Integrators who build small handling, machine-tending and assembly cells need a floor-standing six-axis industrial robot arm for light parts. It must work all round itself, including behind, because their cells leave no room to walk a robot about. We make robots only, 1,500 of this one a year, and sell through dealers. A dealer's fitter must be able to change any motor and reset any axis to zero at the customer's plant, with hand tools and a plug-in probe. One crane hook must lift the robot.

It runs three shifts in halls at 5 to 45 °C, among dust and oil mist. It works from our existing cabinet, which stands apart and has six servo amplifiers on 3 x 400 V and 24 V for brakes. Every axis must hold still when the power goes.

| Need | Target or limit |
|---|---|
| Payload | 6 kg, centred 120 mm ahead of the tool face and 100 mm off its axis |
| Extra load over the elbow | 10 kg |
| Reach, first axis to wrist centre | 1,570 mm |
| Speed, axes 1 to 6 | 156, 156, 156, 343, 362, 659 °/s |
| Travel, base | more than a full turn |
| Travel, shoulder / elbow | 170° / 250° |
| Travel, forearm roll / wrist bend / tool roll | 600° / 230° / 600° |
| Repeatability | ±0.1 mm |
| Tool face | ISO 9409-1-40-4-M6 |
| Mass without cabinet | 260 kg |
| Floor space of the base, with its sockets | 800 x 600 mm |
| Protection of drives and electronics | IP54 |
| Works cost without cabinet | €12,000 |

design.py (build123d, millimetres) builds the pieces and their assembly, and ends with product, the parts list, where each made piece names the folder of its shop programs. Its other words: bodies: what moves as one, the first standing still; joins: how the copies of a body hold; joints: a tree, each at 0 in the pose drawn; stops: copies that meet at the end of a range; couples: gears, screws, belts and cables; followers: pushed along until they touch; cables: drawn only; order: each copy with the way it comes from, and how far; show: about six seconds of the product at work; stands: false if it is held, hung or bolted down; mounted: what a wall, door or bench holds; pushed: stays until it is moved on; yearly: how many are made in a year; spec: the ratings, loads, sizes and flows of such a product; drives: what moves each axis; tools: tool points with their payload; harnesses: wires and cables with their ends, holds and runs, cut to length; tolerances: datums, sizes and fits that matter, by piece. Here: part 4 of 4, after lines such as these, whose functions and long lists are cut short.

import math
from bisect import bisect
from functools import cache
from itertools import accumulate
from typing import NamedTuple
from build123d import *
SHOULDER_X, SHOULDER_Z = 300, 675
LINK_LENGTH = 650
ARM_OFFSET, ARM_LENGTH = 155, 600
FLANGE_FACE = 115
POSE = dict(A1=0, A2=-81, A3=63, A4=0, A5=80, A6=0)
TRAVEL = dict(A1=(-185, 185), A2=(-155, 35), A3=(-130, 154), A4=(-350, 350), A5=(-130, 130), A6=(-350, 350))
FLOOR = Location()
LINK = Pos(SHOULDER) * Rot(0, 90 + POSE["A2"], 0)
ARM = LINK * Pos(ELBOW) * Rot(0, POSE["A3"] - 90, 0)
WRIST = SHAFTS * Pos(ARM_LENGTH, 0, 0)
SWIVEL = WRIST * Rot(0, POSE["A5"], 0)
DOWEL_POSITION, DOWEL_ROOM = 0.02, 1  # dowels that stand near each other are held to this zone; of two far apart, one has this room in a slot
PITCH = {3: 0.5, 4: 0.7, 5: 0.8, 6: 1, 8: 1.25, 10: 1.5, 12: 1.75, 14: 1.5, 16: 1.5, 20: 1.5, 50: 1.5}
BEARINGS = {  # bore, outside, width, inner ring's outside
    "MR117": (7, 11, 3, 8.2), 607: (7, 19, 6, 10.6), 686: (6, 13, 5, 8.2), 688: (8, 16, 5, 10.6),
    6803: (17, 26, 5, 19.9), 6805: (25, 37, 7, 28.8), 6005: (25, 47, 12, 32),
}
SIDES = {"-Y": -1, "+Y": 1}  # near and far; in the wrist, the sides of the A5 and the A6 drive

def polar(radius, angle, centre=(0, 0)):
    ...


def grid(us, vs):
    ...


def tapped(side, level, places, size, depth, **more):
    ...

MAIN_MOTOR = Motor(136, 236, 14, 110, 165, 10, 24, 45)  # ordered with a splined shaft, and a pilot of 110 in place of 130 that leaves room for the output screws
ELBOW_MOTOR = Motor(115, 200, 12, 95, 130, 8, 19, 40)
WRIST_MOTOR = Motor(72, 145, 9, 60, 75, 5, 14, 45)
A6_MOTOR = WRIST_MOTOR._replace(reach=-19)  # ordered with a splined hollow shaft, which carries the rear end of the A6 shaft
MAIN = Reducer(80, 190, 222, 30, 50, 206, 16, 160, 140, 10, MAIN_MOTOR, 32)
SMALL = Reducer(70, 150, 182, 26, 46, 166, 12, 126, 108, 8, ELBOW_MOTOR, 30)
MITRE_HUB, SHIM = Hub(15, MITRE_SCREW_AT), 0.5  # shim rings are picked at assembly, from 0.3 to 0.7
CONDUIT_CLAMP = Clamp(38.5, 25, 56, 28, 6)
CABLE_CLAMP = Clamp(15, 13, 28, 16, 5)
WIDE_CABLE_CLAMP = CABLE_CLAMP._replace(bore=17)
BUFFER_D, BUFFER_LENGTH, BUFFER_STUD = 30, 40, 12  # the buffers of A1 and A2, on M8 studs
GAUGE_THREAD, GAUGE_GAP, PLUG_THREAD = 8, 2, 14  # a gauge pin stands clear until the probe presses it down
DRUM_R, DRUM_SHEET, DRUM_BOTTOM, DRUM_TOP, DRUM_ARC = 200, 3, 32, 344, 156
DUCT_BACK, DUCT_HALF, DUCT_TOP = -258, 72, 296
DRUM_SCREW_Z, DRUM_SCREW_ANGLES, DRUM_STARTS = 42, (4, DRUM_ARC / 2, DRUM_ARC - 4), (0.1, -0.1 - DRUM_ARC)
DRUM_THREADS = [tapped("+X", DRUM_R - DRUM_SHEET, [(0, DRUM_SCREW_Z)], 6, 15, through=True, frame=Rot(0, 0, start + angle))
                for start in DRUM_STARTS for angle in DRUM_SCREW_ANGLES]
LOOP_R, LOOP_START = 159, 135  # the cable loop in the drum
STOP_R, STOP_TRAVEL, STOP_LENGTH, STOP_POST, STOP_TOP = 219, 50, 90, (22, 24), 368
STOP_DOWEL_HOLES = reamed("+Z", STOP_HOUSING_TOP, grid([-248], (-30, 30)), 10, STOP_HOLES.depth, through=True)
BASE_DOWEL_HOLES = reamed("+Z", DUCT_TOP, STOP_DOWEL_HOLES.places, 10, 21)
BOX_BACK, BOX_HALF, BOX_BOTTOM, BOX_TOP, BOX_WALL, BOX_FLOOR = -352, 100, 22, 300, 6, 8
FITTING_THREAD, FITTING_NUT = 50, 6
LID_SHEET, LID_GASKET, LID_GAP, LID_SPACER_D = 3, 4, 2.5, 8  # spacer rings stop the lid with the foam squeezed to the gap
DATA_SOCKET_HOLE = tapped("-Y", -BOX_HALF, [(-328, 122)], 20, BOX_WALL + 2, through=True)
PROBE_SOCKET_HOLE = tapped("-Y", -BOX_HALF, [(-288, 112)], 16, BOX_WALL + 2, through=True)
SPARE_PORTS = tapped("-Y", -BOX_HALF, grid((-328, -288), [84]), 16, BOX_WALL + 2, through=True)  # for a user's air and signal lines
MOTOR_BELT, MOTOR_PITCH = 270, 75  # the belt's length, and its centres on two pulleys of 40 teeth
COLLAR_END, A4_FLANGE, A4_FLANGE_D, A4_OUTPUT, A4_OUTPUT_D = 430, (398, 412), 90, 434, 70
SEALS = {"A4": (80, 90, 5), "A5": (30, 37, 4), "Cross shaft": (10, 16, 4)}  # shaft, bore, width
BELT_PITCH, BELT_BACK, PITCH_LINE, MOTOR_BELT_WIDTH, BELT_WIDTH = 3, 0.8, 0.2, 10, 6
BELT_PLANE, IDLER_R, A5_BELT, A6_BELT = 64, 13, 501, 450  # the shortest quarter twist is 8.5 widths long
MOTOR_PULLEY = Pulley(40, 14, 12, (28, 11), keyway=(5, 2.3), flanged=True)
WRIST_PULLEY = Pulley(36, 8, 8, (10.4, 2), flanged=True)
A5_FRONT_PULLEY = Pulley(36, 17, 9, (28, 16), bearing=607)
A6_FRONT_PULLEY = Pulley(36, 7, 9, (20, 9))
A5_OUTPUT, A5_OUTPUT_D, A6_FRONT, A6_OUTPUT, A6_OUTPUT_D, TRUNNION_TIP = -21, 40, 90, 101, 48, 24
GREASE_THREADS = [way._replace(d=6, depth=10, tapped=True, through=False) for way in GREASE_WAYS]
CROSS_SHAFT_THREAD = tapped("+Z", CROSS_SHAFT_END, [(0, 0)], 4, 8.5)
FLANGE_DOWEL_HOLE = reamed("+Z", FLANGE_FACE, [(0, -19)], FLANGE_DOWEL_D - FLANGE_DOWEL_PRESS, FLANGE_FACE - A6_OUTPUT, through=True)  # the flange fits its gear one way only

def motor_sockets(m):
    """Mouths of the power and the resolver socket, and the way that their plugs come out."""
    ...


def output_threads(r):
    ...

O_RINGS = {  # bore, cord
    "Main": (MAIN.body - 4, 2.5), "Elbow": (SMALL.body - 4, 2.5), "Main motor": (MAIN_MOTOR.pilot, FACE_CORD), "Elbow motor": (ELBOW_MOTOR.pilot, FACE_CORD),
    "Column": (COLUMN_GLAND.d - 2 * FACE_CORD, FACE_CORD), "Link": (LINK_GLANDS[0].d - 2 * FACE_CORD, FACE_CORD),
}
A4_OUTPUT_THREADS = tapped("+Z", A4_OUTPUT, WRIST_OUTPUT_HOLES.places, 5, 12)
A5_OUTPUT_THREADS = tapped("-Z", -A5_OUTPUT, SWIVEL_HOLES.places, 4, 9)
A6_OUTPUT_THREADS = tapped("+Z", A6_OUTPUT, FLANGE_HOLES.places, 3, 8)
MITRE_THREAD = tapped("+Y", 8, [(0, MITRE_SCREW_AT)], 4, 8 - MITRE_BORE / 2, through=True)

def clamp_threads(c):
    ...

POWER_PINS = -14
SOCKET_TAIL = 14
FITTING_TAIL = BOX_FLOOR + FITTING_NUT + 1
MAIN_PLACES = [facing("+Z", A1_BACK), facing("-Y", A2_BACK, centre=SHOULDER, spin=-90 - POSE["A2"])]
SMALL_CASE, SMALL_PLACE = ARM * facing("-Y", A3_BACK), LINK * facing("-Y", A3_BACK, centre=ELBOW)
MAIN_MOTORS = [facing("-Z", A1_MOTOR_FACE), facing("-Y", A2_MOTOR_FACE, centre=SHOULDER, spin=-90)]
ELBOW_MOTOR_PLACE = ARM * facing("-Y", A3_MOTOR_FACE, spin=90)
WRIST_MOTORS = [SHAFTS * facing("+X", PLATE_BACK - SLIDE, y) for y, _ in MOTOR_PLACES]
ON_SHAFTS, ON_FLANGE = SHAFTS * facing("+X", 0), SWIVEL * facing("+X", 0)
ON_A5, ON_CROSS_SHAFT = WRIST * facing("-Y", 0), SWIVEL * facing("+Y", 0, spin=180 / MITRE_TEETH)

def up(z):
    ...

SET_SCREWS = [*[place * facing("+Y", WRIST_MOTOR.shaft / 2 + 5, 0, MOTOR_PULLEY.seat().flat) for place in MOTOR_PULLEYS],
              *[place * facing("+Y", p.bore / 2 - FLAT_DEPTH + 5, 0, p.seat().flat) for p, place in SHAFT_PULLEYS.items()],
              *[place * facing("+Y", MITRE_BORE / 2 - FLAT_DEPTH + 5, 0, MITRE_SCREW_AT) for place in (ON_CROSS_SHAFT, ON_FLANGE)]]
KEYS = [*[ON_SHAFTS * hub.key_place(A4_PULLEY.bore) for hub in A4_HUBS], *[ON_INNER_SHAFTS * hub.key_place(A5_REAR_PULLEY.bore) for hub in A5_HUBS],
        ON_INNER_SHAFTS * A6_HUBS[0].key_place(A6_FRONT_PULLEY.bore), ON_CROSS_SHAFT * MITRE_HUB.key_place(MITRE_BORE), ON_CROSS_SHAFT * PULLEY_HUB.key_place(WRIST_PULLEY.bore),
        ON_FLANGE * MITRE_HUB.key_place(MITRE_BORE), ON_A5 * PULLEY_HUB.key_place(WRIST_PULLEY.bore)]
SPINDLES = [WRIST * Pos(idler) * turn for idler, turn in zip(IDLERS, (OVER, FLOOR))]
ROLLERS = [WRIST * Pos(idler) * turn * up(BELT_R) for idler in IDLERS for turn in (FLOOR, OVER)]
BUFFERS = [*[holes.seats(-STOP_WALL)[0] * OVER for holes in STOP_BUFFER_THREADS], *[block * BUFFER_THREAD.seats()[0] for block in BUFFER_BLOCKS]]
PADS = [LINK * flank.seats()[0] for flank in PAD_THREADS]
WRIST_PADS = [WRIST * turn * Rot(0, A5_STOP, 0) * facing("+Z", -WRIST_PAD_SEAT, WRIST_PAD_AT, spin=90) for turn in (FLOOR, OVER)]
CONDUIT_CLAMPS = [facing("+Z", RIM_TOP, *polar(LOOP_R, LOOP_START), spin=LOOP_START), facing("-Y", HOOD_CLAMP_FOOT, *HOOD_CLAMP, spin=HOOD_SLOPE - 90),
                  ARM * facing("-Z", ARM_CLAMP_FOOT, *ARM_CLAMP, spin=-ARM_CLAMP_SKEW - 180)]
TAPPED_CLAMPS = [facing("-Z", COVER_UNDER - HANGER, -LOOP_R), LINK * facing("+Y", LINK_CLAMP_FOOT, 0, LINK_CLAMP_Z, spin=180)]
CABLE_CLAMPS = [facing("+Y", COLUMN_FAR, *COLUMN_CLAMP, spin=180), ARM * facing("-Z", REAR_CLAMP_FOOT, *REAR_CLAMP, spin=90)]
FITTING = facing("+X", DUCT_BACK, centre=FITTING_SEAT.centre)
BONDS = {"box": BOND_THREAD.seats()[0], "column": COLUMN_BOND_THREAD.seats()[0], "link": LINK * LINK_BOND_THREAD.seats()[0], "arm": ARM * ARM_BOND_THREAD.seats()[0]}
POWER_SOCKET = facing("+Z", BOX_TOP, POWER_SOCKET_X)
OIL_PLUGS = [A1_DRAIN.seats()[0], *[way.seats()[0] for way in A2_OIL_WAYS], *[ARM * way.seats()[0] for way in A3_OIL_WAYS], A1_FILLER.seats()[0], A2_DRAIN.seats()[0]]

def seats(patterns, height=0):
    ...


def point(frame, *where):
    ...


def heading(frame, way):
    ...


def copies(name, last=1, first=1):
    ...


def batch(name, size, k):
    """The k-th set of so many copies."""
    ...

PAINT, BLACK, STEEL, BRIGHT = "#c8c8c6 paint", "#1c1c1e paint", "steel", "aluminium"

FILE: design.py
MADE = {
    ("ductile iron", PAINT): ["Base frame"],
    ("ductile iron", BLACK): ["Stop housing"],
    ("aluminium A356", PAINT): ["Column", "Link arm", "Arm housing", "Wrist body", "Swivel housing"],  # heat treated to T6 before milling
    ("aluminium A356", BLACK): ["Connector box"],
    ("steel DC01", BLACK): ["Drum shell", "Box lid"],
    ("steel DC01", "#6a6a6c paint"): ["Cable hood"],
    ("aluminium 5052-H32", BRIGHT): ["Turntable cover", "Turntable hatch"],
    ("aluminium 6061-T6", PAINT): ["Motor plate", "Wrist collar", "Wrist cover"],
    ("aluminium 6061-T6", BLACK): ["Motor adapter"],
    ("aluminium 5052-H32", PAINT): ["Belt cover"],
    ("aluminium 6061-T6", BRIGHT): ["Clamp spacer", "Idler slide"],
    ("aluminium 7075-T6", BRIGHT): ["A4 pulley", "A5 rear pulley", "A5 front pulley", "A6 front pulley"],
    ("mild steel S235", BLACK): ["Motor slide"],
    ("mild steel S235", "zinc steel"): ["Gauge arm", "Hatch strap"],
    ("steel C45", "zinc steel"): ["Stop block"],
    ("alloy steel 42CrMo4", "zinc steel"): ["Trailing stop"],
    ("alloy steel 42CrMo4", "blackened steel"): ["Stop dog"],
    ("steel C45", "blackened steel"): ["Buffer block", "Tool flange", "A6 gauge holder"],
    ("steel C45", STEEL): ["Idler spindle", "Idler roller", "Trunnion"],
    ("bearing steel 100Cr6", STEEL): ["Seal sleeve"],
    ("alloy steel 42CrMo4", STEEL): ["A4 shaft", "A5 shaft", "A6 shaft", "Cross shaft", "Bearing spacer"],
    ("TPU", "black rubber"): ["Buffer pad"],  # polyurethane bar of 90 Shore A
    ("rubber NBR", "black rubber"): ["A5 buffer", "Wrist gasket", "Belt gasket"],  # the screws squeeze the gaskets by a fifth; drawn as cut
    ("foam", "black rubber"): ["Box gasket"],  # closed-cell EPDM
    ("FR4", "green plastic"): ["Resolver board"],
}
# Cap screws are class 10.9, and 12.9 in the reducers, whose washers are hardened to 300 HV. Screws without a lock washer or lock nut go in with thread-locking compound
STANDARD = {
    "ISO7380 M4x8": ["Pulley screw"], "ISO7380 M4x12": ["Belt cover screw"], "ISO7380 M5x8": ["Hatch screw"], "ISO7380 M5x12": ["Lid screw", "Hood screw"], "ISO7380 M6x12": ["Drum screw", "Turntable screw"],
    "ISO4762 M3x8": ["Board screw"], "ISO4762 M3x10": ["Wrist cover screw"], "ISO4762 M3x16": ["Tool flange screw"], "ISO4762 M3x35": ["A6 case screw"], "ISO4762 M3x40": ["A6 gauge screw"],
    "ISO4762 M4x12": ["A5 output screw"], "ISO4762 M4x16": ["Trunnion screw"], "ISO4762 M4x20": ["A4 case screw", "A5 case screw", "Idler screw"],
    "ISO4762 M5x8": ["Bonding screw"], "ISO4762 M5x12": ["Socket screw"], "ISO4762 M5x16": ["Wrist motor screw"], "ISO4762 M5x25": ["A4 output screw"],
    "ISO4762 M5x30": ["Adapter screw"], "ISO4762 M5x35": ["Cable clamp screw"], "ISO4762 M5x90": ["Collar screw"],
    "ISO4762 M6x16": ["Box screw"], "ISO4762 M6x20": ["Slide screw", "Gauge arm screw", "Buffer pad screw"], "ISO4762 M6x25": ["Motor plate screw"],
    "ISO4762 M6x45": ["Elbow pinion screw"], "ISO4762 M6x55": ["Link clamp screw"], "ISO4762 M6x60": ["Conduit clamp screw"], "ISO4762 M6x90": ["Hanger screw"],
    "ISO4762 M8x10": ["Earth screw"], "ISO4762 M8x30": ["Stop block screw"], "ISO4762 M8x25": ["Elbow motor screw"], "ISO4762 M8x40": ["Elbow output screw"],
    "ISO4762 M8x35": ["Case screw"], "ISO4762 M8x50": ["Stop housing screw", "Main pinion screw"], "ISO4762 M10x30": ["Main motor screw"], "ISO4762 M10x40": ["Output screw", "Buffer block screw"],
    "ISO4026 M4x5": ["Set screw"], "ISO7040 M5": ["Hood nut"],
    "ISO7089 M4": ["Idler washer"], "ISO7089 M6": ["Slide washer"], "ISO7089 M8": ["Elbow washer"], "ISO7089 M10": ["Output washer"],
    "ISO2338 4x12": ["Collar dowel", "Flange dowel"], "ISO2338 6x24": ["Gauge arm dowel", "Motor plate dowel"], "ISO2338 10x60": ["Stop housing dowel"],
    **{f"ORING {inside:g}x{cord}": [f"{kind} O-ring"] for kind, (inside, cord) in O_RINGS.items()},
    **{f"BEARING {n}": [f"Bearing {n} inner", f"Bearing {n} outer"] for n in BEARINGS if n != "MR117"},
}


def bought(name, grams, finish=STEEL, material="steel", threads=()):
    return {"bought": name, "grams": grams, "finish": finish, "material": material, **({"threads": list(threads)} if threads else {})}


def female(holes):
    return [{"male": False, "d": holes.d, "pitch": PITCH[holes.d], "from": point(s), "to": point(s, 0, 0, -holes.depth)} for s in holes.seats()]


def male(size, length):
    return [{"male": True, "d": size, "pitch": PITCH[size], "from": [0, 0, 0], "to": [0, 0, -length]}]


IN_OIL = ("Main", "Elbow")  # these motors reach into a gear's oil bath


def motor_pieces(kind, name, grams, shaft_threads=()):
    shares = {"housing": (0.33, BLACK, "aluminium"), "stator": (0.35, "copper", "steel"), "rotor": (0.2, STEEL, "steel"), "brake": (0.1, STEEL, "steel"), "resolver": (0.02, STEEL, "steel")}
    pieces = {f"{kind} motor {part}": bought(name, round(grams * share), finish, material, shaft_threads if part == "rotor" else ()) for part, (share, finish, material) in shares.items()}
    return pieces | ({f"{kind} motor seal": bought(name, 10, "black rubber", "rubber")} if kind in IN_OIL else {})


def reducer_pieces(kind, r, name, grams):
    shares = {"case": 0.31, "carrier": 0.42, "disc": 0.06, "crank": 0.02, "bearing": 0.03, "pinion": 0.02}
    pieces = {f"{kind} reducer {part}": bought(name, round(grams * share), "blackened steel" if part == "case" else STEEL, threads=female(output_threads(r)) if part == "carrier" else ())
              for part, share in shares.items()}
    return pieces | {f"{kind} reducer seal": bought(name, 40, "black rubber", "rubber")}


def strain_wave_pieces(axis, name, grams, output, generator=None):
    return {f"{axis} gear case": bought(name, grams[0]), f"{axis} gear output": bought(name, grams[1], threads=female(output)),
            f"{axis} wave generator": bought(name, grams[2], threads=female(generator) if generator else ())}


RATIO = dict(A1=120, A2=121, A3=121, A4=100, A5=80, A6=50)  # the A1 motor rides on its reducer's output, which takes one off 121
PIECES = {
    **{name: {"folder": name.lower().replace(" ", "_"), "material": material, "finish": finish} for (material, finish), names in MADE.items() for name in names},
    **{name: {"bought": standard} for standard, names in STANDARD.items() for name in names},
    **motor_pieces("Main", "AC servomotor 400 V 2.8 kW, 8.5 N m, 3200 rpm, with FKM shaft seal, 24 V brake and resolver", 14500, female(MAIN_MOTOR.end_thread())),
    **motor_pieces("Elbow", "AC servomotor 400 V 1.5 kW, 4.5 N m, 3200 rpm, with FKM shaft seal, 24 V brake and resolver", 9000, female(ELBOW_MOTOR.end_thread())),
    **motor_pieces("Wrist", "AC servomotor 400 V 0.5 kW, 0.8 N m, 6000 rpm, with 24 V brake and resolver", 2900),
    **motor_pieces("A6", "AC servomotor 400 V 0.5 kW, 0.8 N m, 6000 rpm, with splined hollow shaft, 24 V brake and resolver", 2900),
    **reducer_pieces("Main", MAIN, "cycloidal reducer 121:1, 1225 N m, with main bearings and input pinion", 14500),
    **reducer_pieces("Elbow", SMALL, "cycloidal reducer 121:1, 600 N m, with main bearings and input pinion", 8900),
    **strain_wave_pieces("A4", "hollow strain wave reducer unit size 20, 100:1, with crossed-roller bearing", (520, 760, 210), A4_OUTPUT_THREADS),
    **strain_wave_pieces("A5", "strain wave reducer unit size 17, 80:1, 22 N m, with input shaft and crossed-roller bearing", (520, 150, 100), A5_OUTPUT_THREADS, CROSS_SHAFT_THREAD),
    **strain_wave_pieces("A6", "flat strain wave reducer unit size 20, 50:1, 17 N m, with input shaft and crossed-roller bearing", (600, 350, 140), A6_OUTPUT_THREADS),
    "Mitre gear": bought("hardened mitre gear, module 1, 20 teeth, bore 6 with keyway", 18, threads=female(MITRE_THREAD)),
    "Motor pulley": bought("toothed pulley AT3, 40 teeth, two flanges, bore 14 with keyway", 45, BRIGHT, "aluminium", female(MOTOR_PULLEY.set_screw())),
    "Wrist pulley": bought("toothed pulley AT3, 36 teeth, two flanges, bore 8 with keyway", 22, BRIGHT, "aluminium"),
    "Motor belt": bought(f"polyurethane toothed belt with steel cords, {MOTOR_BELT_WIDTH} AT3/{MOTOR_BELT}", 6, "#d8d6bc rubber", "rubber"),
    "A5 belt": bought(f"polyurethane toothed belt with steel cords, {BELT_WIDTH} AT3/{A5_BELT}", 7, "#d8d6bc rubber", "rubber"),
    "A6 belt": bought(f"polyurethane toothed belt with steel cords, {BELT_WIDTH} AT3/{A6_BELT}", 6, "#d8d6bc rubber", "rubber"),
    **{f"Bearing MR117 {part}": bought("shielded ball bearing MR117 ZZ, 7 x 11 x 3", grams) for part, grams in (("inner", 0.3), ("outer", 0.5))},
    "Bearing boot": bought("rubber bearing boot NBR, 11 x 12 x 4.4", 0.1, "black rubber", "rubber"),
    **{f"{kind} seal": bought("rotary shaft seal NBR, {} x {} x {}".format(*size), size[0] / 8, "black rubber", "rubber") for kind, size in SEALS.items()},
    "Stop buffer": bought(f"polyurethane stop buffer {BUFFER_D} x {BUFFER_LENGTH}, 90 Shore A, with stud M8", 45, "#e6e2d2 rubber", "rubber", male(8, BUFFER_STUD)),
    "Key": bought("parallel key DIN 6885 A 2x2x8", 0.2),
    "Gear shim": bought(f"shim ring DIN 988, 6 x 12 x {SHIM}", 0.3),
    "Pulley shim": bought(f"shim ring 7 x 10 x {SHIM}", 0.2),
    "Grease plug": bought("headless screw plug M6 with sealing coat", 1.2, "blackened steel", threads=male(6, 8)),
    "Pulley washer": bought("large washer DIN 9021, 4.3 x 12 x 1", 0.8),
    "Lock washer": bought("serrated lock washer DIN 6798 A 5.3", 0.3, "zinc steel"),
    "Earth lock washer": bought("serrated lock washer DIN 6798 A 8.4", 0.8, "zinc steel"),
    "Lid spacer": bought(f"spacer ring 5.3 x {LID_SPACER_D} x {LID_GAP}", 0.5, "zinc steel"),
    "Sealing cap": bought("rubber-covered end cap 47 x 6.5", 12, "black rubber", "rubber"),
    "Oil plug": bought("screw plug DIN 910 M14x1.5 with seal", 28, "blackened steel", threads=male(PLUG_THREAD, 12)),
    "Eyebolt": bought("eyebolt DIN 580 M8", 60, "zinc steel", threads=male(8, 13)),
    "Long gauge cartridge": bought("mastering gauge cartridge M8 x 41 with sprung pin and cap", 35, threads=male(GAUGE_THREAD, 20)),
    "Gauge cartridge": bought("mastering gauge cartridge M8 x 20 with sprung pin and cap", 20, threads=male(GAUGE_THREAD, 19)),
    "Short gauge cartridge": bought("mastering gauge cartridge M8 x 12 with sprung pin and cap", 12, "blackened steel", threads=male(GAUGE_THREAD, 11)),
    **dict.fromkeys(["Conduit clamp", "Conduit clamp cap"], bought(f"conduit clamp half, bore {CONDUIT_CLAMP.bore}", 28, "#404042 plastic", "PA6")),
    "Tapped clamp cap": bought(f"conduit clamp half, bore {CONDUIT_CLAMP.bore}, with two M6 inserts", 38, "#404042 plastic", "PA6", female(clamp_threads(CONDUIT_CLAMP))),
    "Cable clamp": bought(f"cable clamp half, bore {CABLE_CLAMP.bore}", 7, "#404042 plastic", "PA6"),
    "Wide cable clamp": bought(f"cable clamp half, bore {WIDE_CABLE_CLAMP.bore}", 6.5, "#404042 plastic", "PA6"),
    "Conduit fitting": bought("sealed conduit fitting M50x1.5", 25, "#404042 plastic", "PA6", male(FITTING_THREAD, FITTING_TAIL)),
    "Fitting nut": bought("lock nut M50x1.5", 8, "#404042 plastic", "PA6", female(tapped("-Z", 0, [(0, 0)], FITTING_THREAD, FITTING_NUT))),
    "Motor cable socket": bought("angled heavy-duty socket with locking lever, 40 contacts 16 A 500 V", 900, "zinc steel", "aluminium"),
    "Data socket": bought("M23 panel socket, 12 pins, thread M20x1.5, with cap", 70, "nickel", "brass", male(DATA_SOCKET_HOLE.d, SOCKET_TAIL)),
    "Blanking plug": bought("blanking plug M16x1.5 with seal", 12, "nickel", "brass", male(SPARE_PORTS.d, BOX_WALL)),
    "Probe socket": bought("round panel socket, 4 pins, thread M16x1.5, with cap", 40, "nickel", "brass", male(PROBE_SOCKET_HOLE.d, SOCKET_TAIL)),
}


def motor_case(kind, k=1):
    return [f"{kind} motor {part}-{k}" for part in ["housing", "stator", "brake", "resolver"] + ["seal"] * (kind in IN_OIL)]


def whole_motor(kind, k=1):
    return [*motor_case(kind, k), f"{kind} motor rotor-{k}"]


def reducer_case(kind, k=1):
    return [f"{kind} reducer case-{k}", f"{kind} reducer seal-{k}", *batch(f"{kind} reducer bearing", 2, k)]


def reducer_output(kind, k=1):
    return [f"{kind} reducer carrier-{k}", *batch(f"{kind} reducer disc", 2, k), *batch(f"{kind} reducer crank", 3, k)]


def whole_reducer(kind, k=1):
    return [*reducer_case(kind, k), *reducer_output(kind, k)]


def whole_gear(axis):
    return [f"{axis} gear case-1", f"{axis} gear output-1", f"{axis} wave generator-1"]


def bearing(number, k=1):
    return [f"Bearing {number} inner-{k}", f"Bearing {number} outer-{k}"]


BODIES = {
    "base": ["Base frame-1"],
    "trailing stop": ["Trailing stop-1"],

    "column": ["Column-1", *reducer_output("Main"), *copies("Output screw", 16), *copies("Output washer", 16), *motor_case("Main"), *motor_case("Main", 2), *copies("Main motor screw", 8),
               *reducer_case("Main", 2), "Main O-ring-2", *batch("Case screw", 16, 2), "Turntable cover-1", *copies("Turntable screw", 4), "Stop dog-1",
               "Gauge arm-1", *copies("Gauge arm dowel", 2), *copies("Gauge arm screw", 2), "Long gauge cartridge-1", "Gauge cartridge-1", "Hatch strap-1", "Turntable hatch-1", *copies("Hatch screw", 6),
               "Cable hood-1", *copies("Hood screw", 2), *copies("Hood nut", 2), *copies("Buffer block", 2), *copies("Buffer block screw", 4), *batch("Stop buffer", 2, 2), *copies("Oil plug", 3, 2), *copies("Oil plug", 7, 6),
               "Conduit clamp-2", "Conduit clamp cap-2", *batch("Conduit clamp screw", 2, 2), "Conduit clamp-4", "Tapped clamp cap-1", *copies("Clamp spacer", 2),
               *copies("Hanger screw", 2), *copies("Cable clamp", 2), *copies("Cable clamp screw", 2), "Column O-ring-1", *copies("Main motor O-ring", 2), "Lock washer-2", "Bonding screw-2"],
    "link arm": ["Link arm-1", *reducer_output("Main", 2), *batch("Output screw", 16, 2), *batch("Output washer", 16, 2), *reducer_output("Elbow"), *copies("Elbow output screw", 16),
                 *copies("Elbow washer", 16), "Conduit clamp-5", "Tapped clamp cap-2", *copies("Link clamp screw", 2), *copies("Link O-ring", 2), "Lock washer-3", "Bonding screw-3",
                 *copies("Buffer pad", 2), *copies("Buffer pad screw", 2)],
    "arm": ["Arm housing-1", *reducer_case("Elbow"), "Elbow O-ring-1", *copies("Case screw", 44, 33), *motor_case("Elbow"), *copies("Elbow motor screw", 4),
            "Stop block-1", *copies("Stop block screw", 2), *copies("Oil plug", 5, 4), "Gauge cartridge-2", "Short gauge cartridge-1", "Eyebolt-1",
            "Conduit clamp-3", "Conduit clamp cap-3", *batch("Conduit clamp screw", 2, 3), *copies("Wide cable clamp", 2), *batch("Cable clamp screw", 2, 2),
            "Motor plate-1", *copies("Motor plate screw", 4), *copies("Motor plate dowel", 2), *copies("Motor slide", 2), *copies("Slide washer", 8), *copies("Slide screw", 8),
            "Motor adapter-1", *copies("Adapter screw", 4), *motor_case("Wrist"), *motor_case("Wrist", 2), *motor_case("A6"), *copies("Wrist motor screw", 8), *copies("Motor belt", 2),
            "Belt gasket-1", "Belt cover-1", *copies("Belt cover screw", 8), "Bearing 6005 outer-1", "Bearing 6803 outer-1", "Wrist collar-1", *copies("Collar screw", 6), "Collar dowel-1",
            "A4 gear case-1", *copies("A4 case screw", 8), "A4 seal-1", "Elbow motor O-ring-1", "Lock washer-4", "Bonding screw-4"],
    "wrist": ["Wrist body-1", "Seal sleeve-1", "A4 gear output-1", *copies("A4 output screw", 8), "Bearing 6803 outer-2", "Sealing cap-1", *copies("A5 buffer", 2), *copies("Idler spindle", 2),
              *copies("Bearing 686 inner", 4), *copies("Idler slide", 2), *copies("Idler washer", 4), *copies("Idler screw", 4), "A5 belt-1", "A6 belt-1", *copies("Wrist gasket", 2),
              *copies("Wrist cover", 2), *copies("Wrist cover screw", 14), "A5 gear case-1", *copies("A5 case screw", 6), "Trunnion-1", *copies("Trunnion screw", 6), "Bearing 6805 inner-1",
              *copies("Bearing 688 outer", 2), "Cross shaft seal-1", "Short gauge cartridge-2"],
    "swivel": ["Swivel housing-1", "A5 gear output-1", *copies("A5 output screw", 8), "Bearing 6805 outer-1", "A5 seal-1", *copies("Grease plug", 2), "A6 gear case-1", *copies("A6 case screw", 6),
               "A6 gauge holder-1", *copies("A6 gauge screw", 2), "Short gauge cartridge-3"],
    "flange": ["Tool flange-1", "A6 gear output-1", *copies("Tool flange screw", 8), "Flange dowel-1"],
    "A1 rotor": ["Main motor rotor-1", "Main reducer pinion-1", "Main pinion screw-1"],
    "A2 rotor": ["Main motor rotor-2", "Main reducer pinion-2", "Main pinion screw-2"],
    "A3 rotor": ["Elbow motor rotor-1", "Elbow reducer pinion-1", "Elbow pinion screw-1"],
    "A4 rotor": ["Wrist motor rotor-1", "Motor pulley-1", "Set screw-1"],
    "A5 rotor": ["Wrist motor rotor-2", "Motor pulley-2", "Set screw-2"],
    "A4 shaft": ["A4 shaft-1", "A4 pulley-1", "Set screw-3", "Bearing 6005 inner-1", "A4 wave generator-1", *copies("Key", 2)],
    "A5 shaft": ["A5 shaft-1", "A5 rear pulley-1", "Set screw-4", "A5 front pulley-1", "Set screw-5", *copies("Key", 4, 3), *copies("Bearing 6803 inner", 2), "Bearing 607 outer-1",
                 "Bearing MR117 outer-1", "Bearing boot-1"],
    "A6 shaft": ["A6 shaft-1", "A6 motor rotor-1", "Bearing MR117 inner-1", "Bearing 607 inner-1", "Pulley shim-1", "A6 front pulley-1", "Set screw-6", "Key-5"],
    "A5 input": ["A5 wave generator-1", "Key-9", "Wrist pulley-1", "Pulley washer-1", "Pulley screw-1"],
    "cross shaft": ["Cross shaft-1", "Mitre gear-1", "Gear shim-1", "Set screw-7", *copies("Bearing 688 inner", 2), "Bearing spacer-1", *copies("Key", 7, 6), "Wrist pulley-2", "Pulley washer-2", "Pulley screw-2"],
    "A6 input": ["A6 wave generator-1", "Mitre gear-2", "Gear shim-2", "Set screw-8", "Key-8"],
    **{f"idler {k}": [f"Idler roller-{k}", f"Bearing 686 outer-{k}"] for k in (1, 2, 3, 4)},
}


def hinge(name, on, moves, frame, way="+Z"):
    limits = {"range": [end - POSE[name] for end in TRAVEL[name]]} if name in TRAVEL else {}
    return {"name": name, "type": "hinge", "on": on, "moves": moves, "at": point(frame), "axis": heading(frame, way), **limits}


def spinning(name, on, frame, way="+Z"):
    return hinge(name, on, name, frame, way)


JOINTS = [
    hinge("A1", "base", "column", MAIN_PLACES[0], "-Z"), hinge("A2", "column", "link arm", MAIN_PLACES[1], "-Z"), hinge("A3", "link arm", "arm", SMALL_PLACE, "-Z"),
    hinge("A4", "arm", "wrist", ON_SHAFTS * up(A4_FLANGE[1])), hinge("A5", "wrist", "swivel", WRIST, "+Y"), hinge("A6", "swivel", "flange", ON_FLANGE * up(A6_FRONT)),
    spinning("A1 rotor", "column", MAIN_MOTORS[0]), spinning("A2 rotor", "column", MAIN_MOTORS[1], "-Z"), spinning("A3 rotor", "arm", ELBOW_MOTOR_PLACE),
    spinning("A4 rotor", "arm", WRIST_MOTORS[0]), spinning("A5 rotor", "arm", WRIST_MOTORS[1]), spinning("A4 shaft", "arm", ON_SHAFTS),
    # These two shafts run in the arm behind and in the wrist ahead; their turns are counted from the wrist
    spinning("A5 shaft", "wrist", ON_SHAFTS), spinning("A6 shaft", "wrist", ON_SHAFTS),
    # The cross shaft runs in the trunnion; its turns are counted from the swivel, whose gear it meshes with
    spinning("cross shaft", "swivel", ON_CROSS_SHAFT),
    spinning("A5 input", "wrist", WRIST, "+Y"), spinning("A6 input", "swivel", ON_FLANGE),
    *[spinning(f"idler {k}", "wrist", place) for k, place in enumerate(ROLLERS, 1)],
    {"name": "trailing stop", "type": "slide", "on": "base", "moves": "trailing stop", "at": [-STOP_R, 0, DUCT_TOP], "axis": [0, 1, 0], "range": [-STOP_TRAVEL, STOP_TRAVEL]},
]


def geared(follows, axis, sign, *between):
    return {"follows": follows, "drive": axis, "ratio": sign * RATIO[axis], "between": list(between), "unit": True}


def belted(follows, drive, belt, *between, **more):
    return {"follows": follows, "drive": drive, "between": list(between), "belt": belt, **more}


IDLER_RATIO = round((WRIST_PULLEY.radius + PITCH_LINE) / IDLER_R, 2)
COUPLES = [
    geared("A1 rotor", "A1", 1, "Main reducer pinion-1", "Main reducer carrier-1"),
    geared("A2 rotor", "A2", 1, "Main reducer pinion-2", "Main reducer carrier-2"),
    geared("A3 rotor", "A3", 1, "Elbow reducer pinion-1", "Elbow reducer carrier-1"),
    geared("A4 shaft", "A4", -1, "A4 wave generator-1", "A4 gear output-1"),
    geared("A5 input", "A5", -1, "A5 wave generator-1", "A5 gear output-1"),
    geared("A6 input", "A6", -1, "A6 wave generator-1", "A6 gear output-1"),
    {"follows": "cross shaft", "drive": "A6 input", "ratio": -1, "between": ["Mitre gear-1", "Mitre gear-2"]},
    belted("A4 rotor", "A4 shaft", "Motor belt-1", "Motor pulley-1", "A4 pulley-1"),
    belted("A5 shaft", "A5 input", "A5 belt-1", "A5 front pulley-1", "Wrist pulley-1", ratio=WRIST_PULLEY.teeth / A5_FRONT_PULLEY.teeth),
    belted("A5 rotor", "A5 shaft", "Motor belt-2", "Motor pulley-2", "A5 rear pulley-1"),  # it also makes up for the turn of A4
    belted("A6 shaft", "cross shaft", "A6 belt-1", "A6 front pulley-1", "Wrist pulley-2", ratio=-WRIST_PULLEY.teeth / A6_FRONT_PULLEY.teeth),
    *[belted(f"idler {k}", "A5 input", "A5 belt-1", f"Idler roller-{k}", "Wrist pulley-1", ratio=IDLER_RATIO) for k in (1, 2)],
    *[belted(f"idler {k}", "cross shaft", "A6 belt-1", f"Idler roller-{k}", "Wrist pulley-2", ratio=-IDLER_RATIO) for k in (3, 4)],
]

JOINS = [
    ["Stop dog-1", "Column-1", "press"], ["Sealing cap-1", "Wrist body-1", "press"], ["Seal sleeve-1", "Wrist body-1", "press"],
    ["A4 seal-1", "Wrist collar-1", "press"], ["A5 seal-1", "Swivel housing-1", "press"], ["Cross shaft seal-1", "Trunnion-1", "press"],
    *[[f"{name} dowel-{k}", on, "press"] for name, on in (("Stop housing", "Base frame-1"), ("Gauge arm", "Column-1"), ("Motor plate", "Arm housing-1")) for k in (1, 2)],
    ["Collar dowel-1", "Arm housing-1", "press"], ["Flange dowel-1", "Tool flange-1", "press"],
    *[[buffer, "Wrist body-1", "glue"] for buffer in copies("A5 buffer", 2)],
    *[[f"Idler spindle-{k}", f"Idler slide-{k}", "press"] for k in (1, 2)],
    *[[f"Bearing 686 outer-{k}", f"Idler roller-{k}", "press"] for k in (1, 2, 3, 4)],
    *[[f"Bearing 686 inner-{k}", f"Idler spindle-{(k + 1) // 2}", "press"] for k in (1, 2, 3, 4)],
    ["Bearing 6005 outer-1", "Arm housing-1", "press"], ["Bearing 6005 inner-1", "A4 shaft-1", "press"], ["Bearing 6803 outer-2", "Wrist body-1", "press"],
    *[[inner, "A5 shaft-1", "press"] for inner in copies("Bearing 6803 inner", 2)],
    ["Bearing 607 outer-1", "A5 front pulley-1", "press"], ["Bearing MR117 inner-1", "A6 shaft-1", "glue"], ["Bearing boot-1", "A5 shaft-1", "press"],
    ["Bearing 6805 outer-1", "Swivel housing-1", "press"], ["Bearing 688 outer-1", "Trunnion-1", "press"],
]


def in_position(holes):
    return {"features": [{"at": point(s), "size": "H7", "position": DOWEL_POSITION} for s in holes.seats(-holes.depth / 2)]}


TOLERANCES = {"Base frame": in_position(BASE_DOWEL_HOLES), "Stop housing": in_position(STOP_DOWEL_HOLES), "Tool flange": in_position(FLANGE_DOWEL_HOLE)}


def put(what, way=None, travel=0, frame=FLOOR):
    return {"put": [what] if isinstance(what, str) else what, **({"from": heading(frame, way), "travel": travel} if way else {})}


def wound(belt):
    """The belts are endless, and are bent and slipped over their pulleys"""
    return {"put": [belt], "in_place": "wound"}


def group(name, *steps):
    return {"group": name, "steps": list(steps)}


def set_screw(k):
    return put(f"Set screw-{k}", "+Z", 8, SET_SCREWS[k - 1])


def oil_plug(k):
    return put(f"Oil plug-{k}", "+Z", 25, OIL_PLUGS[k - 1])


def key(k):
    return put(f"Key-{k}", "+Z", 10, KEYS[k - 1])


def led(what, frame, *moves):
    return {"put": [what] if isinstance(what, str) else what, "path": [heading(frame, move) for move in moves]}


def bond(k):
    return [put(f"{name}-{k}", "+Z", 110 if k % 2 else 20, [*BONDS.values()][k - 1]) for name in ("Lock washer", "Bonding screw")]


def sealed_reducer(kind, k=1):
    return group(f"{kind} reducer {k}", put(whole_reducer(kind, k)), {"put": [f"{kind} O-ring-{k}"], "in_place": "opened"})


def motor_with_pinion(kind, place, k=1):
    return group(f"{kind} motor {k}", put(whole_motor(kind, k)), put(f"{kind} reducer pinion-{k}", "+Z", 50, place), put(f"{kind} pinion screw-{k}", "+Z", 60, place))


def idler_set(k, side):
    pair = (2 * k - 1, 2 * k)
    return [*[group(f"idler {n}", put(f"Idler roller-{n}"), put(bearing(686, n), "+Z", 15, ROLLERS[n - 1])) for n in pair],
            group(f"tensioner {k}", put(f"Idler slide-{k}"), put(f"Idler spindle-{k}", "+Z", 35, SPINDLES[k - 1]), *[put(f"@idler {n}", "+Z", 15, ROLLERS[n - 1]) for n in pair]),
            put(f"@tensioner {k}", side, 45), put(batch("Idler washer", 2, k), side, 25), put(batch("Idler screw", 2, k), side, 40)]


def outer_motor(k):
    return [group(f"wrist motor {k}", put(whole_motor("Wrist", k)), put(f"Motor slide-{k}", "+X", 60, ARM), put(batch("Wrist motor screw", 4, k), "-X", 170, ARM),
                  put(f"Motor pulley-{k}", "+X", 40, ARM), set_screw(k)),
            put(f"@wrist motor {k}", "-X", 80, ARM), wound(f"Motor belt-{k}"), put(batch("Slide washer", 4, k), "-X", 170, ARM), put(batch("Slide screw", 4, k), "-X", 180, ARM)]


BASE_STEPS = [
    put("Base frame-1"), oil_plug(1), put("Conduit clamp-1", "+Z", 320), put("Trailing stop-1", "+Z", 80),
    group("stop housing", put("Stop housing-1"), *[led(f"Stop buffer-{k}", FLOOR, (0, -s * (BUFFER_STUD + 2), 0), (0, 0, -40)) for k, s in enumerate(SIDES.values(), 1)]),
    put("@stop housing", "+Z", 90), put(copies("Stop housing dowel", 2), "+Z", 80), put(copies("Stop housing screw", 6), "+Z", 70),
    group("box", put("Connector box-1"), put("Conduit fitting-1", "+X", 25), put("Fitting nut-1", "-X", 110)), put("@box", "-X", 40), put(copies("Box screw", 4), "-X", 110), *bond(1),
    put("Resolver board-1", "-X", 110), put(copies("Board screw", 6), "-X", 110),
    put(copies("Blanking plug", 2), "-Y", 30), put(["Data socket-1", "Probe socket-1", "Earth lock washer-1"], "-Y", 30), put("Earth screw-1", "-Y", 30),
    sealed_reducer("Main"), put("@Main reducer 1", "+Z", 80), put(copies("Case screw", 16), "+Z", 70),
]
COLUMN_STEPS = [
    group("column", put("Column-1"), put("Stop dog-1", "-Z", 80), put(copies("Gauge arm dowel", 2), "-Z", 30), put("Turntable cover-1", "-Z", 60), put(copies("Turntable screw", 4), "-Z", 60),
          put("Hatch strap-1", "-Z", 60), put(copies("Hatch screw", 3), "+Z", 20),
          put("Gauge arm-1", "-Z", 60), put(copies("Gauge arm screw", 2), "-Z", 60), put("Long gauge cartridge-1", "+Z", 60), put("Column O-ring-1", "-Z", 60)),
    put("@column", "+Z", 150), put(copies("Output washer", 16), "+Z", 250), put(copies("Output screw", 16), "+Z", 250), *bond(2),
    put("Main motor O-ring-1", "+Z", 200), motor_with_pinion("Main", MAIN_MOTORS[0]), put("@Main motor 1", "+Z", 350), put(copies("Main motor screw", 4), "+Z", 280),
    sealed_reducer("Main", 2), put("@Main reducer 2", "-Y", 130), put(batch("Case screw", 16, 2), "-Y", 70),
    put("Main motor O-ring-2", "+Y", 20), motor_with_pinion("Main", MAIN_MOTORS[1], 2), put("@Main motor 2", "+Y", 210), put(batch("Main motor screw", 4, 2), "+Y", 280),
    *map(oil_plug, (2, 3, 6, 7)), put("Gauge cartridge-1", "+Y", 40),
    *[step for k in (1, 2) for step in (group(f"A2 stop {k}", put(f"Buffer block-{k}"), put(f"Stop buffer-{k + 2}", "+Z", 20, BUFFERS[k + 1])), put(f"@A2 stop {k}", "-Y", 50))],
    put(copies("Buffer block screw", 4), "-Y", 60),
    group("link arm", put("Link arm-1"), put(copies("Link O-ring", 2), "+Y", 30), *bond(3),
          *[put(f"{name}-{k}", "+Z", 70, place) for k, place in enumerate(PADS, 1) for name in ("Buffer pad", "Buffer pad screw")]),
    put("@link arm", "-Y", 60), put(batch("Output washer", 16, 2), "-Y", 130), put(batch("Output screw", 16, 2), "-Y", 130),
]
WRIST_STEPS = [
    put("Wrist collar-1"), put(whole_gear("A4"), "+X", 80, ARM), put(copies("A4 case screw", 8), "+X", 50, ARM),
    put("A4 seal-1", "+X", 20, ARM), group("wrist body", put("Wrist body-1"), put("Seal sleeve-1", "-X", 30, ARM), put(bearing(6803, 2), "-X", 30, ARM), put("A5 shaft-1", "-X", 80, ARM)),
    put("@wrist body", "+X", 600, ARM), put(copies("A4 output screw", 8), "+X", 230, ARM), put("Short gauge cartridge-1", "-Y", 20), put("Short gauge cartridge-2", "+Y", 40),
    led("Key-4", ARM, (0, 0, 5), (0, -90, 0)), group("A5 front pulley", put("A5 front pulley-1"), put(bearing(607), "+X", 15, ARM)), put("@A5 front pulley", "+X", 200, ARM), set_screw(5),
    group("A6 shaft", put("A6 shaft-1"), put(bearing("MR117"), "-X", 340, ARM), {"put": ["Bearing boot-1"], "in_place": "opened"}),
    put("@A6 shaft", "-X", 680, ARM), put("Pulley shim-1", "+X", 170, ARM), led("Key-5", ARM, (0, 0, 5), (0, -90, 0)),
    put("A6 front pulley-1", "+X", 170, ARM), set_screw(6), put("Sealing cap-1", "+X", 140, ARM), *[put(f"A5 buffer-{k}", "+Z", 40, place) for k, place in enumerate(WRIST_PADS, 1)],
    *idler_set(1, "-Y"), *idler_set(2, "+Y"),
    group("swivel", put("Swivel housing-1"), *[put(f"Grease plug-{k}", "+Z", 15, SWIVEL * place) for k, place in enumerate(seats(GREASE_THREADS), 1)]),
    put("@swivel", "+X", 100, ARM), group("A5 drive", put(whole_gear("A5")), key(9)), put("@A5 drive", "-Y", 60),
    put(copies("A5 case screw", 6), "-Y", 40), put(copies("A5 output screw", 8), "+Y", 105),
    put(bearing(6805), "+Y", 55), put("A5 seal-1", "+Y", 45),
    group("cross shaft", put("Cross shaft-1"), put("Gear shim-1", "-Y", 20), key(6), put("Mitre gear-1", "-Y", 20), set_screw(7)),
    group("trunnion", put("Trunnion-1"), put(bearing(688), "-Y", 15), put("Cross shaft seal-1", "+Y", 20), put("@cross shaft", "-Y", 55), put("Bearing spacer-1", "+Y", 50),
          put(bearing(688, 2), "+Y", 25), key(7)),
    put("@trunnion", "+Y", 70), put(copies("Trunnion screw", 6), "+Y", 40),
    put("Wrist pulley-1", "-Y", 30), put("Pulley washer-1", "-Y", 20), put("Pulley screw-1", "-Y", 20), wound("A5 belt-1"),
    put("Wrist pulley-2", "+Y", 30), put("Pulley washer-2", "+Y", 20), put("Pulley screw-2", "+Y", 20), wound("A6 belt-1"),
    *[put(what, side, 20) for k, side in enumerate(SIDES, 1) for what in (f"Wrist gasket-{k}", f"Wrist cover-{k}", batch("Wrist cover screw", 7, k))],
    group("A6 drive", put(whole_gear("A6")), put("Gear shim-2", "-X", 20, SWIVEL), key(8), put("Mitre gear-2", "-X", 20, SWIVEL), set_screw(8)), put("@A6 drive", "+X", 70, SWIVEL),
    put(copies("A6 case screw", 6), "+X", 50, SWIVEL), put("A6 gauge holder-1", "+X", 30, SWIVEL), put(copies("A6 gauge screw", 2), "+X", 60, SWIVEL), put("Short gauge cartridge-3", "+Y", 20), group("tool flange", put("Tool flange-1"), put("Flange dowel-1", "-X", 20, SWIVEL)),
    put("@tool flange", "+X", 20, SWIVEL), put(copies("Tool flange screw", 8), "+X", 30, SWIVEL),
]
ARM_STEPS = [
    put("Arm housing-1"), put("Eyebolt-1", "+Z", 30, ARM), sealed_reducer("Elbow"), put("@Elbow reducer 1", "-Y", 100), put(copies("Case screw", 44, 33), "-Y", 70),
    put("Gauge cartridge-2", "+Y", 90), put("Elbow motor O-ring-1", "+Y", 20), motor_with_pinion("Elbow", ELBOW_MOTOR_PLACE), put("@Elbow motor 1", "+Y", 230),
    put(copies("Elbow motor screw", 4), "+Y", 240), oil_plug(4), oil_plug(5), put("Stop block-1", "-Y", 40), put(copies("Stop block screw", 2), "-Y", 50),
    group("A4 shaft", put("A4 shaft-1"), put(bearing(6005), "-X", 45, ARM), key(1), key(2), put("A4 pulley-1", "-X", 30, ARM), set_screw(3)),
    *bond(4), put("@A4 shaft", "-X", 540, ARM), put("Collar dowel-1", "+X", 20, ARM), put(copies("Motor plate dowel", 2), "-X", 30, ARM),
    # As the wrist goes home, the A4 pulley is turned until the shaft's key finds the wave generator's keyway
    group("wrist", *WRIST_STEPS), put("@wrist", "+X", 540, ARM), *[led(batch("Collar screw", 3, k), ARM, (95, 0, 0), (0, 0, z)) for k, z in ((1, 60), (2, -120))],
    led("Key-3", ARM, (0, -6, 0), (-60, 0, 0)), put("A5 rear pulley-1", "-X", 60, ARM), set_screw(4), put(bearing(6803), "-X", 35, ARM),
    put("Motor plate-1", "-X", 50, ARM), put(copies("Motor plate screw", 4), "-X", 40, ARM), *outer_motor(1), *outer_motor(2),
    put("Motor adapter-1", "-X", 170, ARM), put(whole_motor("A6"), "-X", 170, ARM), put(copies("Adapter screw", 4), "-X", 180, ARM),
    put("Belt gasket-1", "+Z", 20, ARM), put("Belt cover-1", "+Z", 20, ARM), put(copies("Belt cover screw", 8), "+Z", 25, ARM),
]
# The clamps are closed on the laid cable set. The link arm's is put round the conduit at the upper window and slid down it into its cradle.
CLAMP_STEPS = [
    led("Conduit clamp cap-1", CONDUIT_CLAMPS[0], (0, 0, 30), (110, 0, 0)), led(copies("Conduit clamp screw", 2), CONDUIT_CLAMPS[0], (0, 0, 65), (110, 0, 0)),
    *[led(what, FLOOR, (0, 0, -50), (8, -45, 0), (12, -45, 0), (0, -150, 0)) for what in (copies("Clamp spacer", 2), "Conduit clamp-4", "Tapped clamp cap-1")], put(copies("Hanger screw", 2), "+Z", 100),
    put("Conduit clamp-2", "-Y", 30), put("Conduit clamp cap-2", "-Y", 30), put(batch("Conduit clamp screw", 2, 2), "-Y", 70),
    put("Cable clamp-1", "+Y", 30), put("Cable clamp-2", "+Y", 30), put(copies("Cable clamp screw", 2), "+Y", 45),
    group("link clamp", put("Conduit clamp-5"), put("Tapped clamp cap-2", "+Y", 30)), led("@link clamp", LINK, (0, 4, 0), (0, 0, 150), (0, -100, 0)), put(copies("Link clamp screw", 2), "-Y", 70),
    put(["Conduit clamp-3", "Wide cable clamp-1"], "-Z", 40, ARM), put(["Conduit clamp cap-3", "Wide cable clamp-2"], "-Z", 40, ARM),
    put([*batch("Conduit clamp screw", 2, 3), *batch("Cable clamp screw", 2, 2)], "-Z", 70, ARM),
]
ORDER = [
    *BASE_STEPS, *COLUMN_STEPS, group("arm", *ARM_STEPS), put("@arm", "+Y", 60), put(copies("Elbow washer", 16), "-Y", 110), put(copies("Elbow output screw", 16), "-Y", 110),
    # The socket is wired above the box, on leads drawn out through the window, and then let down into it
    *CLAMP_STEPS, put("Motor cable socket-1", "+Z", 40), put(copies("Socket screw", 4), "+Z", 90),
    put("Cable hood-1", "-Y", 140), put(copies("Hood screw", 2), "+Z", 30), put(copies("Hood nut", 2), "-Z", 50), put("Turntable hatch-1", "+Z", 60), put(batch("Hatch screw", 3, 2), "+Z", 20),
    *[put(f"Drum shell-{k}", "+X", 300, Rot(0, 0, start + DRUM_ARC / 2)) for k, start in enumerate(DRUM_STARTS, 1)],
    *[put(f"Drum screw-{k}", "+X", 20, holes.frame) for k, holes in enumerate(DRUM_THREADS, 1)],
    put("Box gasket-1", "-X", 20), put(copies("Lid spacer", 4), "-X", 20), put("Box lid-1", "-X", 20), put(batch("Lock washer", 4, 2), "-X", 20), put(copies("Lid screw", 4), "-X", 20),
]

# ---------------------------------------------------------------- cable set
# Rails, all from the cabinet: 3 x 400 V from six servo amplifiers (A1, A2 6 A, peak 16; A3 3.5 A; A4 to A6 1.5 A) and 24 V, 4.8 A for the brakes, by socket X30;
# 24 V, 0.6 A for the resolver board, by the data socket. The board makes 5 V and 3.3 V.
# Each motor and its brake hang on plug XM, its resolver and temperature sensor on plug XP, which leads to J1 to J6 of the board.
# The resolver cables are twisted pairs, and their screens have a pin of their own. The brake wires lie among the phases and are insulated like them.
# Each motor, the box, the column, the link arm and the arm have an earth wire of their own. The fuses of motors and brakes are in the cabinet.
# The emergency stop and the guard's gate drop the cabinet's contactors: the amplifiers lose their supply and the spring brakes close. Pin orders
POWER_INSERT = (1, 2, 6, 3, 4, 5)  # U, V, W, earth, brake + and - on the motors' 5 + PE inserts, whose third place is the leading earth contact
DATA_NETS, PROBE_NETS = ["+24V_IN", "GND", "LINE_A", "LINE_B"], ["+24V", "GND", "PROBE1", "PROBE2"]


def resolver_pins(axis):
    """The nets of a resolver's plug on the board; the two cores of a twisted pair face each other."""
    return dict(enumerate(["REF+", f"SIN{axis}+", f"COS{axis}+", f"TEMP{axis}", "SCREEN", "REF-", f"SIN{axis}-", f"COS{axis}-", "GND"], 1))


MOTORS = {1: ("Main motor housing-1", MAIN_MOTOR, MAIN_MOTORS[0]), 2: ("Main motor housing-2", MAIN_MOTOR, MAIN_MOTORS[1]), 3: ("Elbow motor housing-1", ELBOW_MOTOR, ELBOW_MOTOR_PLACE),
          **{3 + k: (f"Wrist motor housing-{k}", WRIST_MOTOR, WRIST_MOTORS[k - 1]) for k in (1, 2)}, 6: ("A6 motor housing-1", A6_MOTOR, WRIST_MOTORS[2])}
PHASES = {MAIN_MOTOR: (1.5, 6), ELBOW_MOTOR: (1.5, 3.5), WRIST_MOTOR: (0.75, 1.5), A6_MOTOR: (0.75, 1.5)}  # mm2, amps
CORE_COLOURS = ["white", "green", "grey", "blue", "screen", "brown", "yellow", "pink", "red"]


def motor_plugs(axis):
    housing, m, place = MOTORS[axis]
    (power, resolver), out = motor_sockets(m)
    size = "M17" if m.small else "M23"
    return {f"{name}{axis}": {"on": housing, "by": f"{size} {pins}", "at": point(place, *mouth), "out": heading(place, tuple(out)), "keyed": "by its insert, its length and a ring with the axis number"}
            for name, pins, mouth in (("XM", 6, power), ("XP", 12, resolver))}


def motor_wires(axis):
    mm2, amps = PHASES[MOTORS[axis][1]]
    leads = [(f"{phase}{axis}", f"{mm2} mm2 flex 600 V {colour}", amps) for phase, colour in zip("UVW", ("black", "brown", "grey"))]
    leads += [("PE", f"{mm2} mm2 flex green-yellow", 0), (f"BRAKE{axis}+", "0.5 mm2 flex PTFE 600 V red", 0.8), (f"BRAKE{axis}-", "0.5 mm2 flex PTFE 600 V blue", 0.8)]
    return [[net, f"X30.{6 * (axis - 1) + k}", f"XM{axis}.{pin}", wire, current] for k, (pin, (net, wire, current)) in enumerate(zip(POWER_INSERT, leads), 1)]


def signal_wires(nets, socket, plug):
    return [[net, f"{socket}.{pin}", f"{plug}.{pin}", f"AWG22 {colour}", 0.5] for pin, (net, colour) in enumerate(zip(nets, ("red", "blue", "white", "green")), 1)]


def socket_tail(copy, hole):
    return {"on": copy, "by": "solder", "at": point(hole.seats(-SOCKET_TAIL)[0]), "out": [0, 1, 0], "row": [1, 0, 0], "pitch": 3}


def held(copy, screw, place, clamp=CONDUIT_CLAMP):
    return {"by": copy, "after": screw, "at": point(place, 0, 0, clamp.centre), "along": heading(place, "+Y")}


def run(start, length, end, cover, *points, frame=FLOOR):
    return {"via": [start, length, *[point(frame, *p) for p in points], end], **({"cover": cover} if cover else {})}


CONDUIT = "conduit 29"
BOND_WAYS = {"box": [0, 0, -1], "column": [0, 0, 1], "link": heading(LINK, "-Z"), "arm": heading(ARM, "-X")}
MOTOR_TAILS = {1: ("column", 140, 250), 2: ("column", 155, 255), 3: ("arm", 160, 225), 4: ("rear", 140, 135), 5: ("rear", 150, 180), 6: ("rear", 165, 182)}
DRUM_LOOP = [(*polar(LOOP_R - 14, angle), z) for angle, z in ((100, 77), (65, 77), (30, 80), (-4, 115), (-20, 198), (-4, 278), (30, 310), (70, 315), (110, 318), (150, 318))]
CABLE_SET = {
    "name": "Cable set", "after": "Elbow output screw-1",
    "ends": {"X30": {"on": "Motor cable socket-1", "by": "ferrule", "at": point(POWER_SOCKET, -6, 0, POWER_PINS), "out": [0, 0, -1],
                     "pins": {str(k): point(POWER_SOCKET, x, y, POWER_PINS) for k, (y, x) in enumerate([*grid(range(-15, 16, 6), range(-21, 10, 6)), *grid([21], range(-15, 4, 6))], 1)}},
             **{f"{name} earth": {"on": f"Bonding screw-{k}", "by": "ring M5", "at": point(place, 0, 0, 1), "out": BOND_WAYS[name], "row": heading(place, "+Z")}
                for k, (name, place) in enumerate(BONDS.items(), 1)},
             **{f"J{k}": {"board": "Resolver board-1", "ref": f"J{k}", "keyed": "by a ring with its number"} for k in range(1, 7)},
             **{name: end for axis in MOTORS for name, end in motor_plugs(axis).items()}},
    "holds": {"box": {"by": "Conduit fitting-1", "at": point(FITTING, 0, 0, -BOX_FLOOR / 2), "along": [1, 0, 0]},
              "base": held("Conduit clamp cap-1", "Conduit clamp screw-1", CONDUIT_CLAMPS[0]), "hanger": held("Tapped clamp cap-1", "Hanger screw-1", TAPPED_CLAMPS[0]),
              "hood": held("Conduit clamp cap-2", "Conduit clamp screw-3", CONDUIT_CLAMPS[1]), "link": held("Tapped clamp cap-2", "Link clamp screw-1", TAPPED_CLAMPS[1]),
              "arm": held("Conduit clamp cap-3", "Conduit clamp screw-5", CONDUIT_CLAMPS[2]), "column": held("Cable clamp-2", "Cable clamp screw-1", CABLE_CLAMPS[0], CABLE_CLAMP),
              "rear": held("Wide cable clamp-2", "Cable clamp screw-3", CABLE_CLAMPS[1], WIDE_CABLE_CLAMP)},
    "runs": [run("X30", 246, "box", "ties", (-316, 0, 200), (-322, 2, 140), (-308, 12, 92)), run("box earth", 120, "box", None, (-305, 45, 70), (-290, 70, 60)),
             run("column", 85, "column earth", None), run("link", 178, "link earth", None), run("rear", 65, "arm earth", None),
             *[run(f"J{axis}", length, "box", None, (-332, 12 * axis - 33, 117)) for axis, length in enumerate((172, 160, 154, 152, 153, 155), 1)],
             run("box", 188, "base", CONDUIT), run("base", 1085, "hanger", CONDUIT, *DRUM_LOOP), run("hanger", 355, "hood", CONDUIT, (-130, -95, 335), (-40, -157, 390)),
             run("hood", 720, "link", CONDUIT, (170, -185, 505), (260, -195, 565), (310, -195, 660), (322, -192, 780)),
             run("link", 667, "arm", CONDUIT, (-110, -195, -125), (-115, -200, 20), (0, -195, 125), (150, -125, 110), frame=ARM),
             run("hood", 410, "column", "sleeve", (125, -150, 470), (150, -100, 468), (135, 40, 445), (130, 94, 455)),
             run("arm", 235, "rear", "sleeve", (65, 50, 70), (-10, 34, 80), frame=ARM),
             *[run(hold, power, f"XM{axis}", "sleeve") for axis, (hold, power, _) in MOTOR_TAILS.items()],
             *[run(hold, resolver, f"XP{axis}", None) for axis, (hold, _, resolver) in MOTOR_TAILS.items()]],
    "wires": [*[wire for axis in MOTORS for wire in motor_wires(axis)], *[["PE", f"X30.{pin}", f"{name} earth.1", "2.5 mm2 flex green-yellow"] for pin, name in enumerate(BONDS, 37)]],
    "cables": [{"kind": "4x2x0.14 screened robot cable", "from": f"J{axis}", "to": f"XP{axis}",
                "cores": [[net, str(pin), str(pin), colour, 0.05] for (pin, net), colour in zip(resolver_pins(axis).items(), CORE_COLOURS)]} for axis in MOTORS],
}


def socket_lead(name, hole, nets, ref, length, *points):
    return {"name": f"{name} lead", "after": f"{name} socket-1", "runs": [run("socket", length, ref, "twisted", *points)], "wires": signal_wires(nets, "socket", ref),
            "ends": {"socket": socket_tail(f"{name} socket-1", hole), ref: {"board": "Resolver board-1", "ref": ref, "keyed": "by its housing: two rows for the cabinet, one for the probe"}}}


HARNESSES = [CABLE_SET, socket_lead("Data", DATA_SOCKET_HOLE, DATA_NETS, "J7", 215, (-332, -66, 160), (-325, -10, 212)),
             socket_lead("Probe", PROBE_SOCKET_HOLE, PROBE_NETS, "J8", 195, (-296, -74, 140), (-305, -50, 205))]


def drive(axis, kind, k, rated, peak, speed, **more):
    return {"joint": axis, "by": [f"{kind} motor stator-{k}", f"{kind} motor rotor-{k}"], "rated": rated, "peak": peak, "speed": speed, "brake": True, **more}


def above(x, y, z, turn=0):
    out, high, forearm = math.hypot(x, y) - SHOULDER_X, z + FLANGE_FACE - SHOULDER_Z, math.hypot(ARM_LENGTH, ARM_OFFSET)
    span = math.hypot(out, high)
    a2 = -math.degrees(math.atan2(high, out) + math.acos((span ** 2 + LINK_LENGTH ** 2 - forearm ** 2) / (2 * span * LINK_LENGTH)))
    a3 = math.degrees(math.acos((span ** 2 - LINK_LENGTH ** 2 - forearm ** 2) / (2 * forearm * LINK_LENGTH)) + math.atan2(ARM_OFFSET, ARM_LENGTH))
    angles = dict(A1=-math.degrees(math.atan2(y, x)), A2=a2, A3=a3, A4=0, A5=90 - a2 - a3, A6=turn)
    return {axis: round(angle - POSE[axis], 1) for axis, angle in angles.items()}


product = {
    "name": "Six-axis industrial robot, 6 kg",
    "yearly": 1500,
    "pieces": PIECES,
    "bodies": BODIES,
    "joins": JOINS,
    "tolerances": TOLERANCES,
    "joints": JOINTS,
    "couples": COUPLES,
    "followers": [{"joint": "trailing stop", "between": ["Trailing stop-1", "Stop dog-1"], "pushed": True}],
    "stops": [{"joint": "trailing stop", "at": s * STOP_TRAVEL, "between": ["Trailing stop-1", f"Stop buffer-{k}"]} for k, s in enumerate(SIDES.values(), 1)],
    # Rated: the motor's torque x ratio x efficiency (0.85 cycloidal, 0.7 strain wave), or the gear's own rating where that is less.
    "drives": [drive("A1", "Main", 1, 860, 2400, 156), drive("A2", "Main", 2, 870, 2400, 156), drive("A3", "Elbow", 1, 460, 1250, 156),
               drive("A4", "Wrist", 1, 40, 82, 343), drive("A5", "Wrist", 2, 22, 43, 362, **{"with": "A4"}),
               drive("A6", "A6", 1, 16, 34, 659, **{"with": "A4"})],  # its motor turns with A5 too
    "tools": [{"on": "Tool flange-1", "at": point(SWIVEL, FLANGE_FACE, 0, 0), "payload_kg": 6}],
    "harnesses": HARNESSES,
    # The lanyard of the data socket's cap
    "cables": [{"d": 5, "finish": "black rubber", "through": [["base", point(POWER_SOCKET, -92, -48, 20), [0, -0.4, -1]], ["base", [BOX_BACK - 6, -BOX_HALF - 6, 235], [0.45, -0.1, -1]],
                                                              ["base", point(DATA_SOCKET_HOLE.seats(17)[0], 0, 15, 0), [0, 0, -1]]]}],
    "order": ORDER,
    "show": [{"move": above(950, -450, 650), "seconds": 1}, {"move": above(950, -450, 480), "seconds": 0.5}, {"move": above(950, -450, 700), "seconds": 0.5},
             {"move": above(1050, 0, 1050, 180) | {"A4": 80}, "seconds": 1}, {"move": above(750, 800, 650, -180), "seconds": 1.2},
             {"move": above(750, 800, 480, -180), "seconds": 0.5}, {"move": dict.fromkeys(POSE, 0), "seconds": 1.3}],
    "stands": False,
    "mounted": ["Base frame-1"],
    "spec": {"grams": 235000, "mates": [["Tool flange-1", "PCD 40"]], "loads": [{"on": "Tool flange-1", "newtons": 60}, {"on": "Arm housing-1", "newtons": 100}]},
}
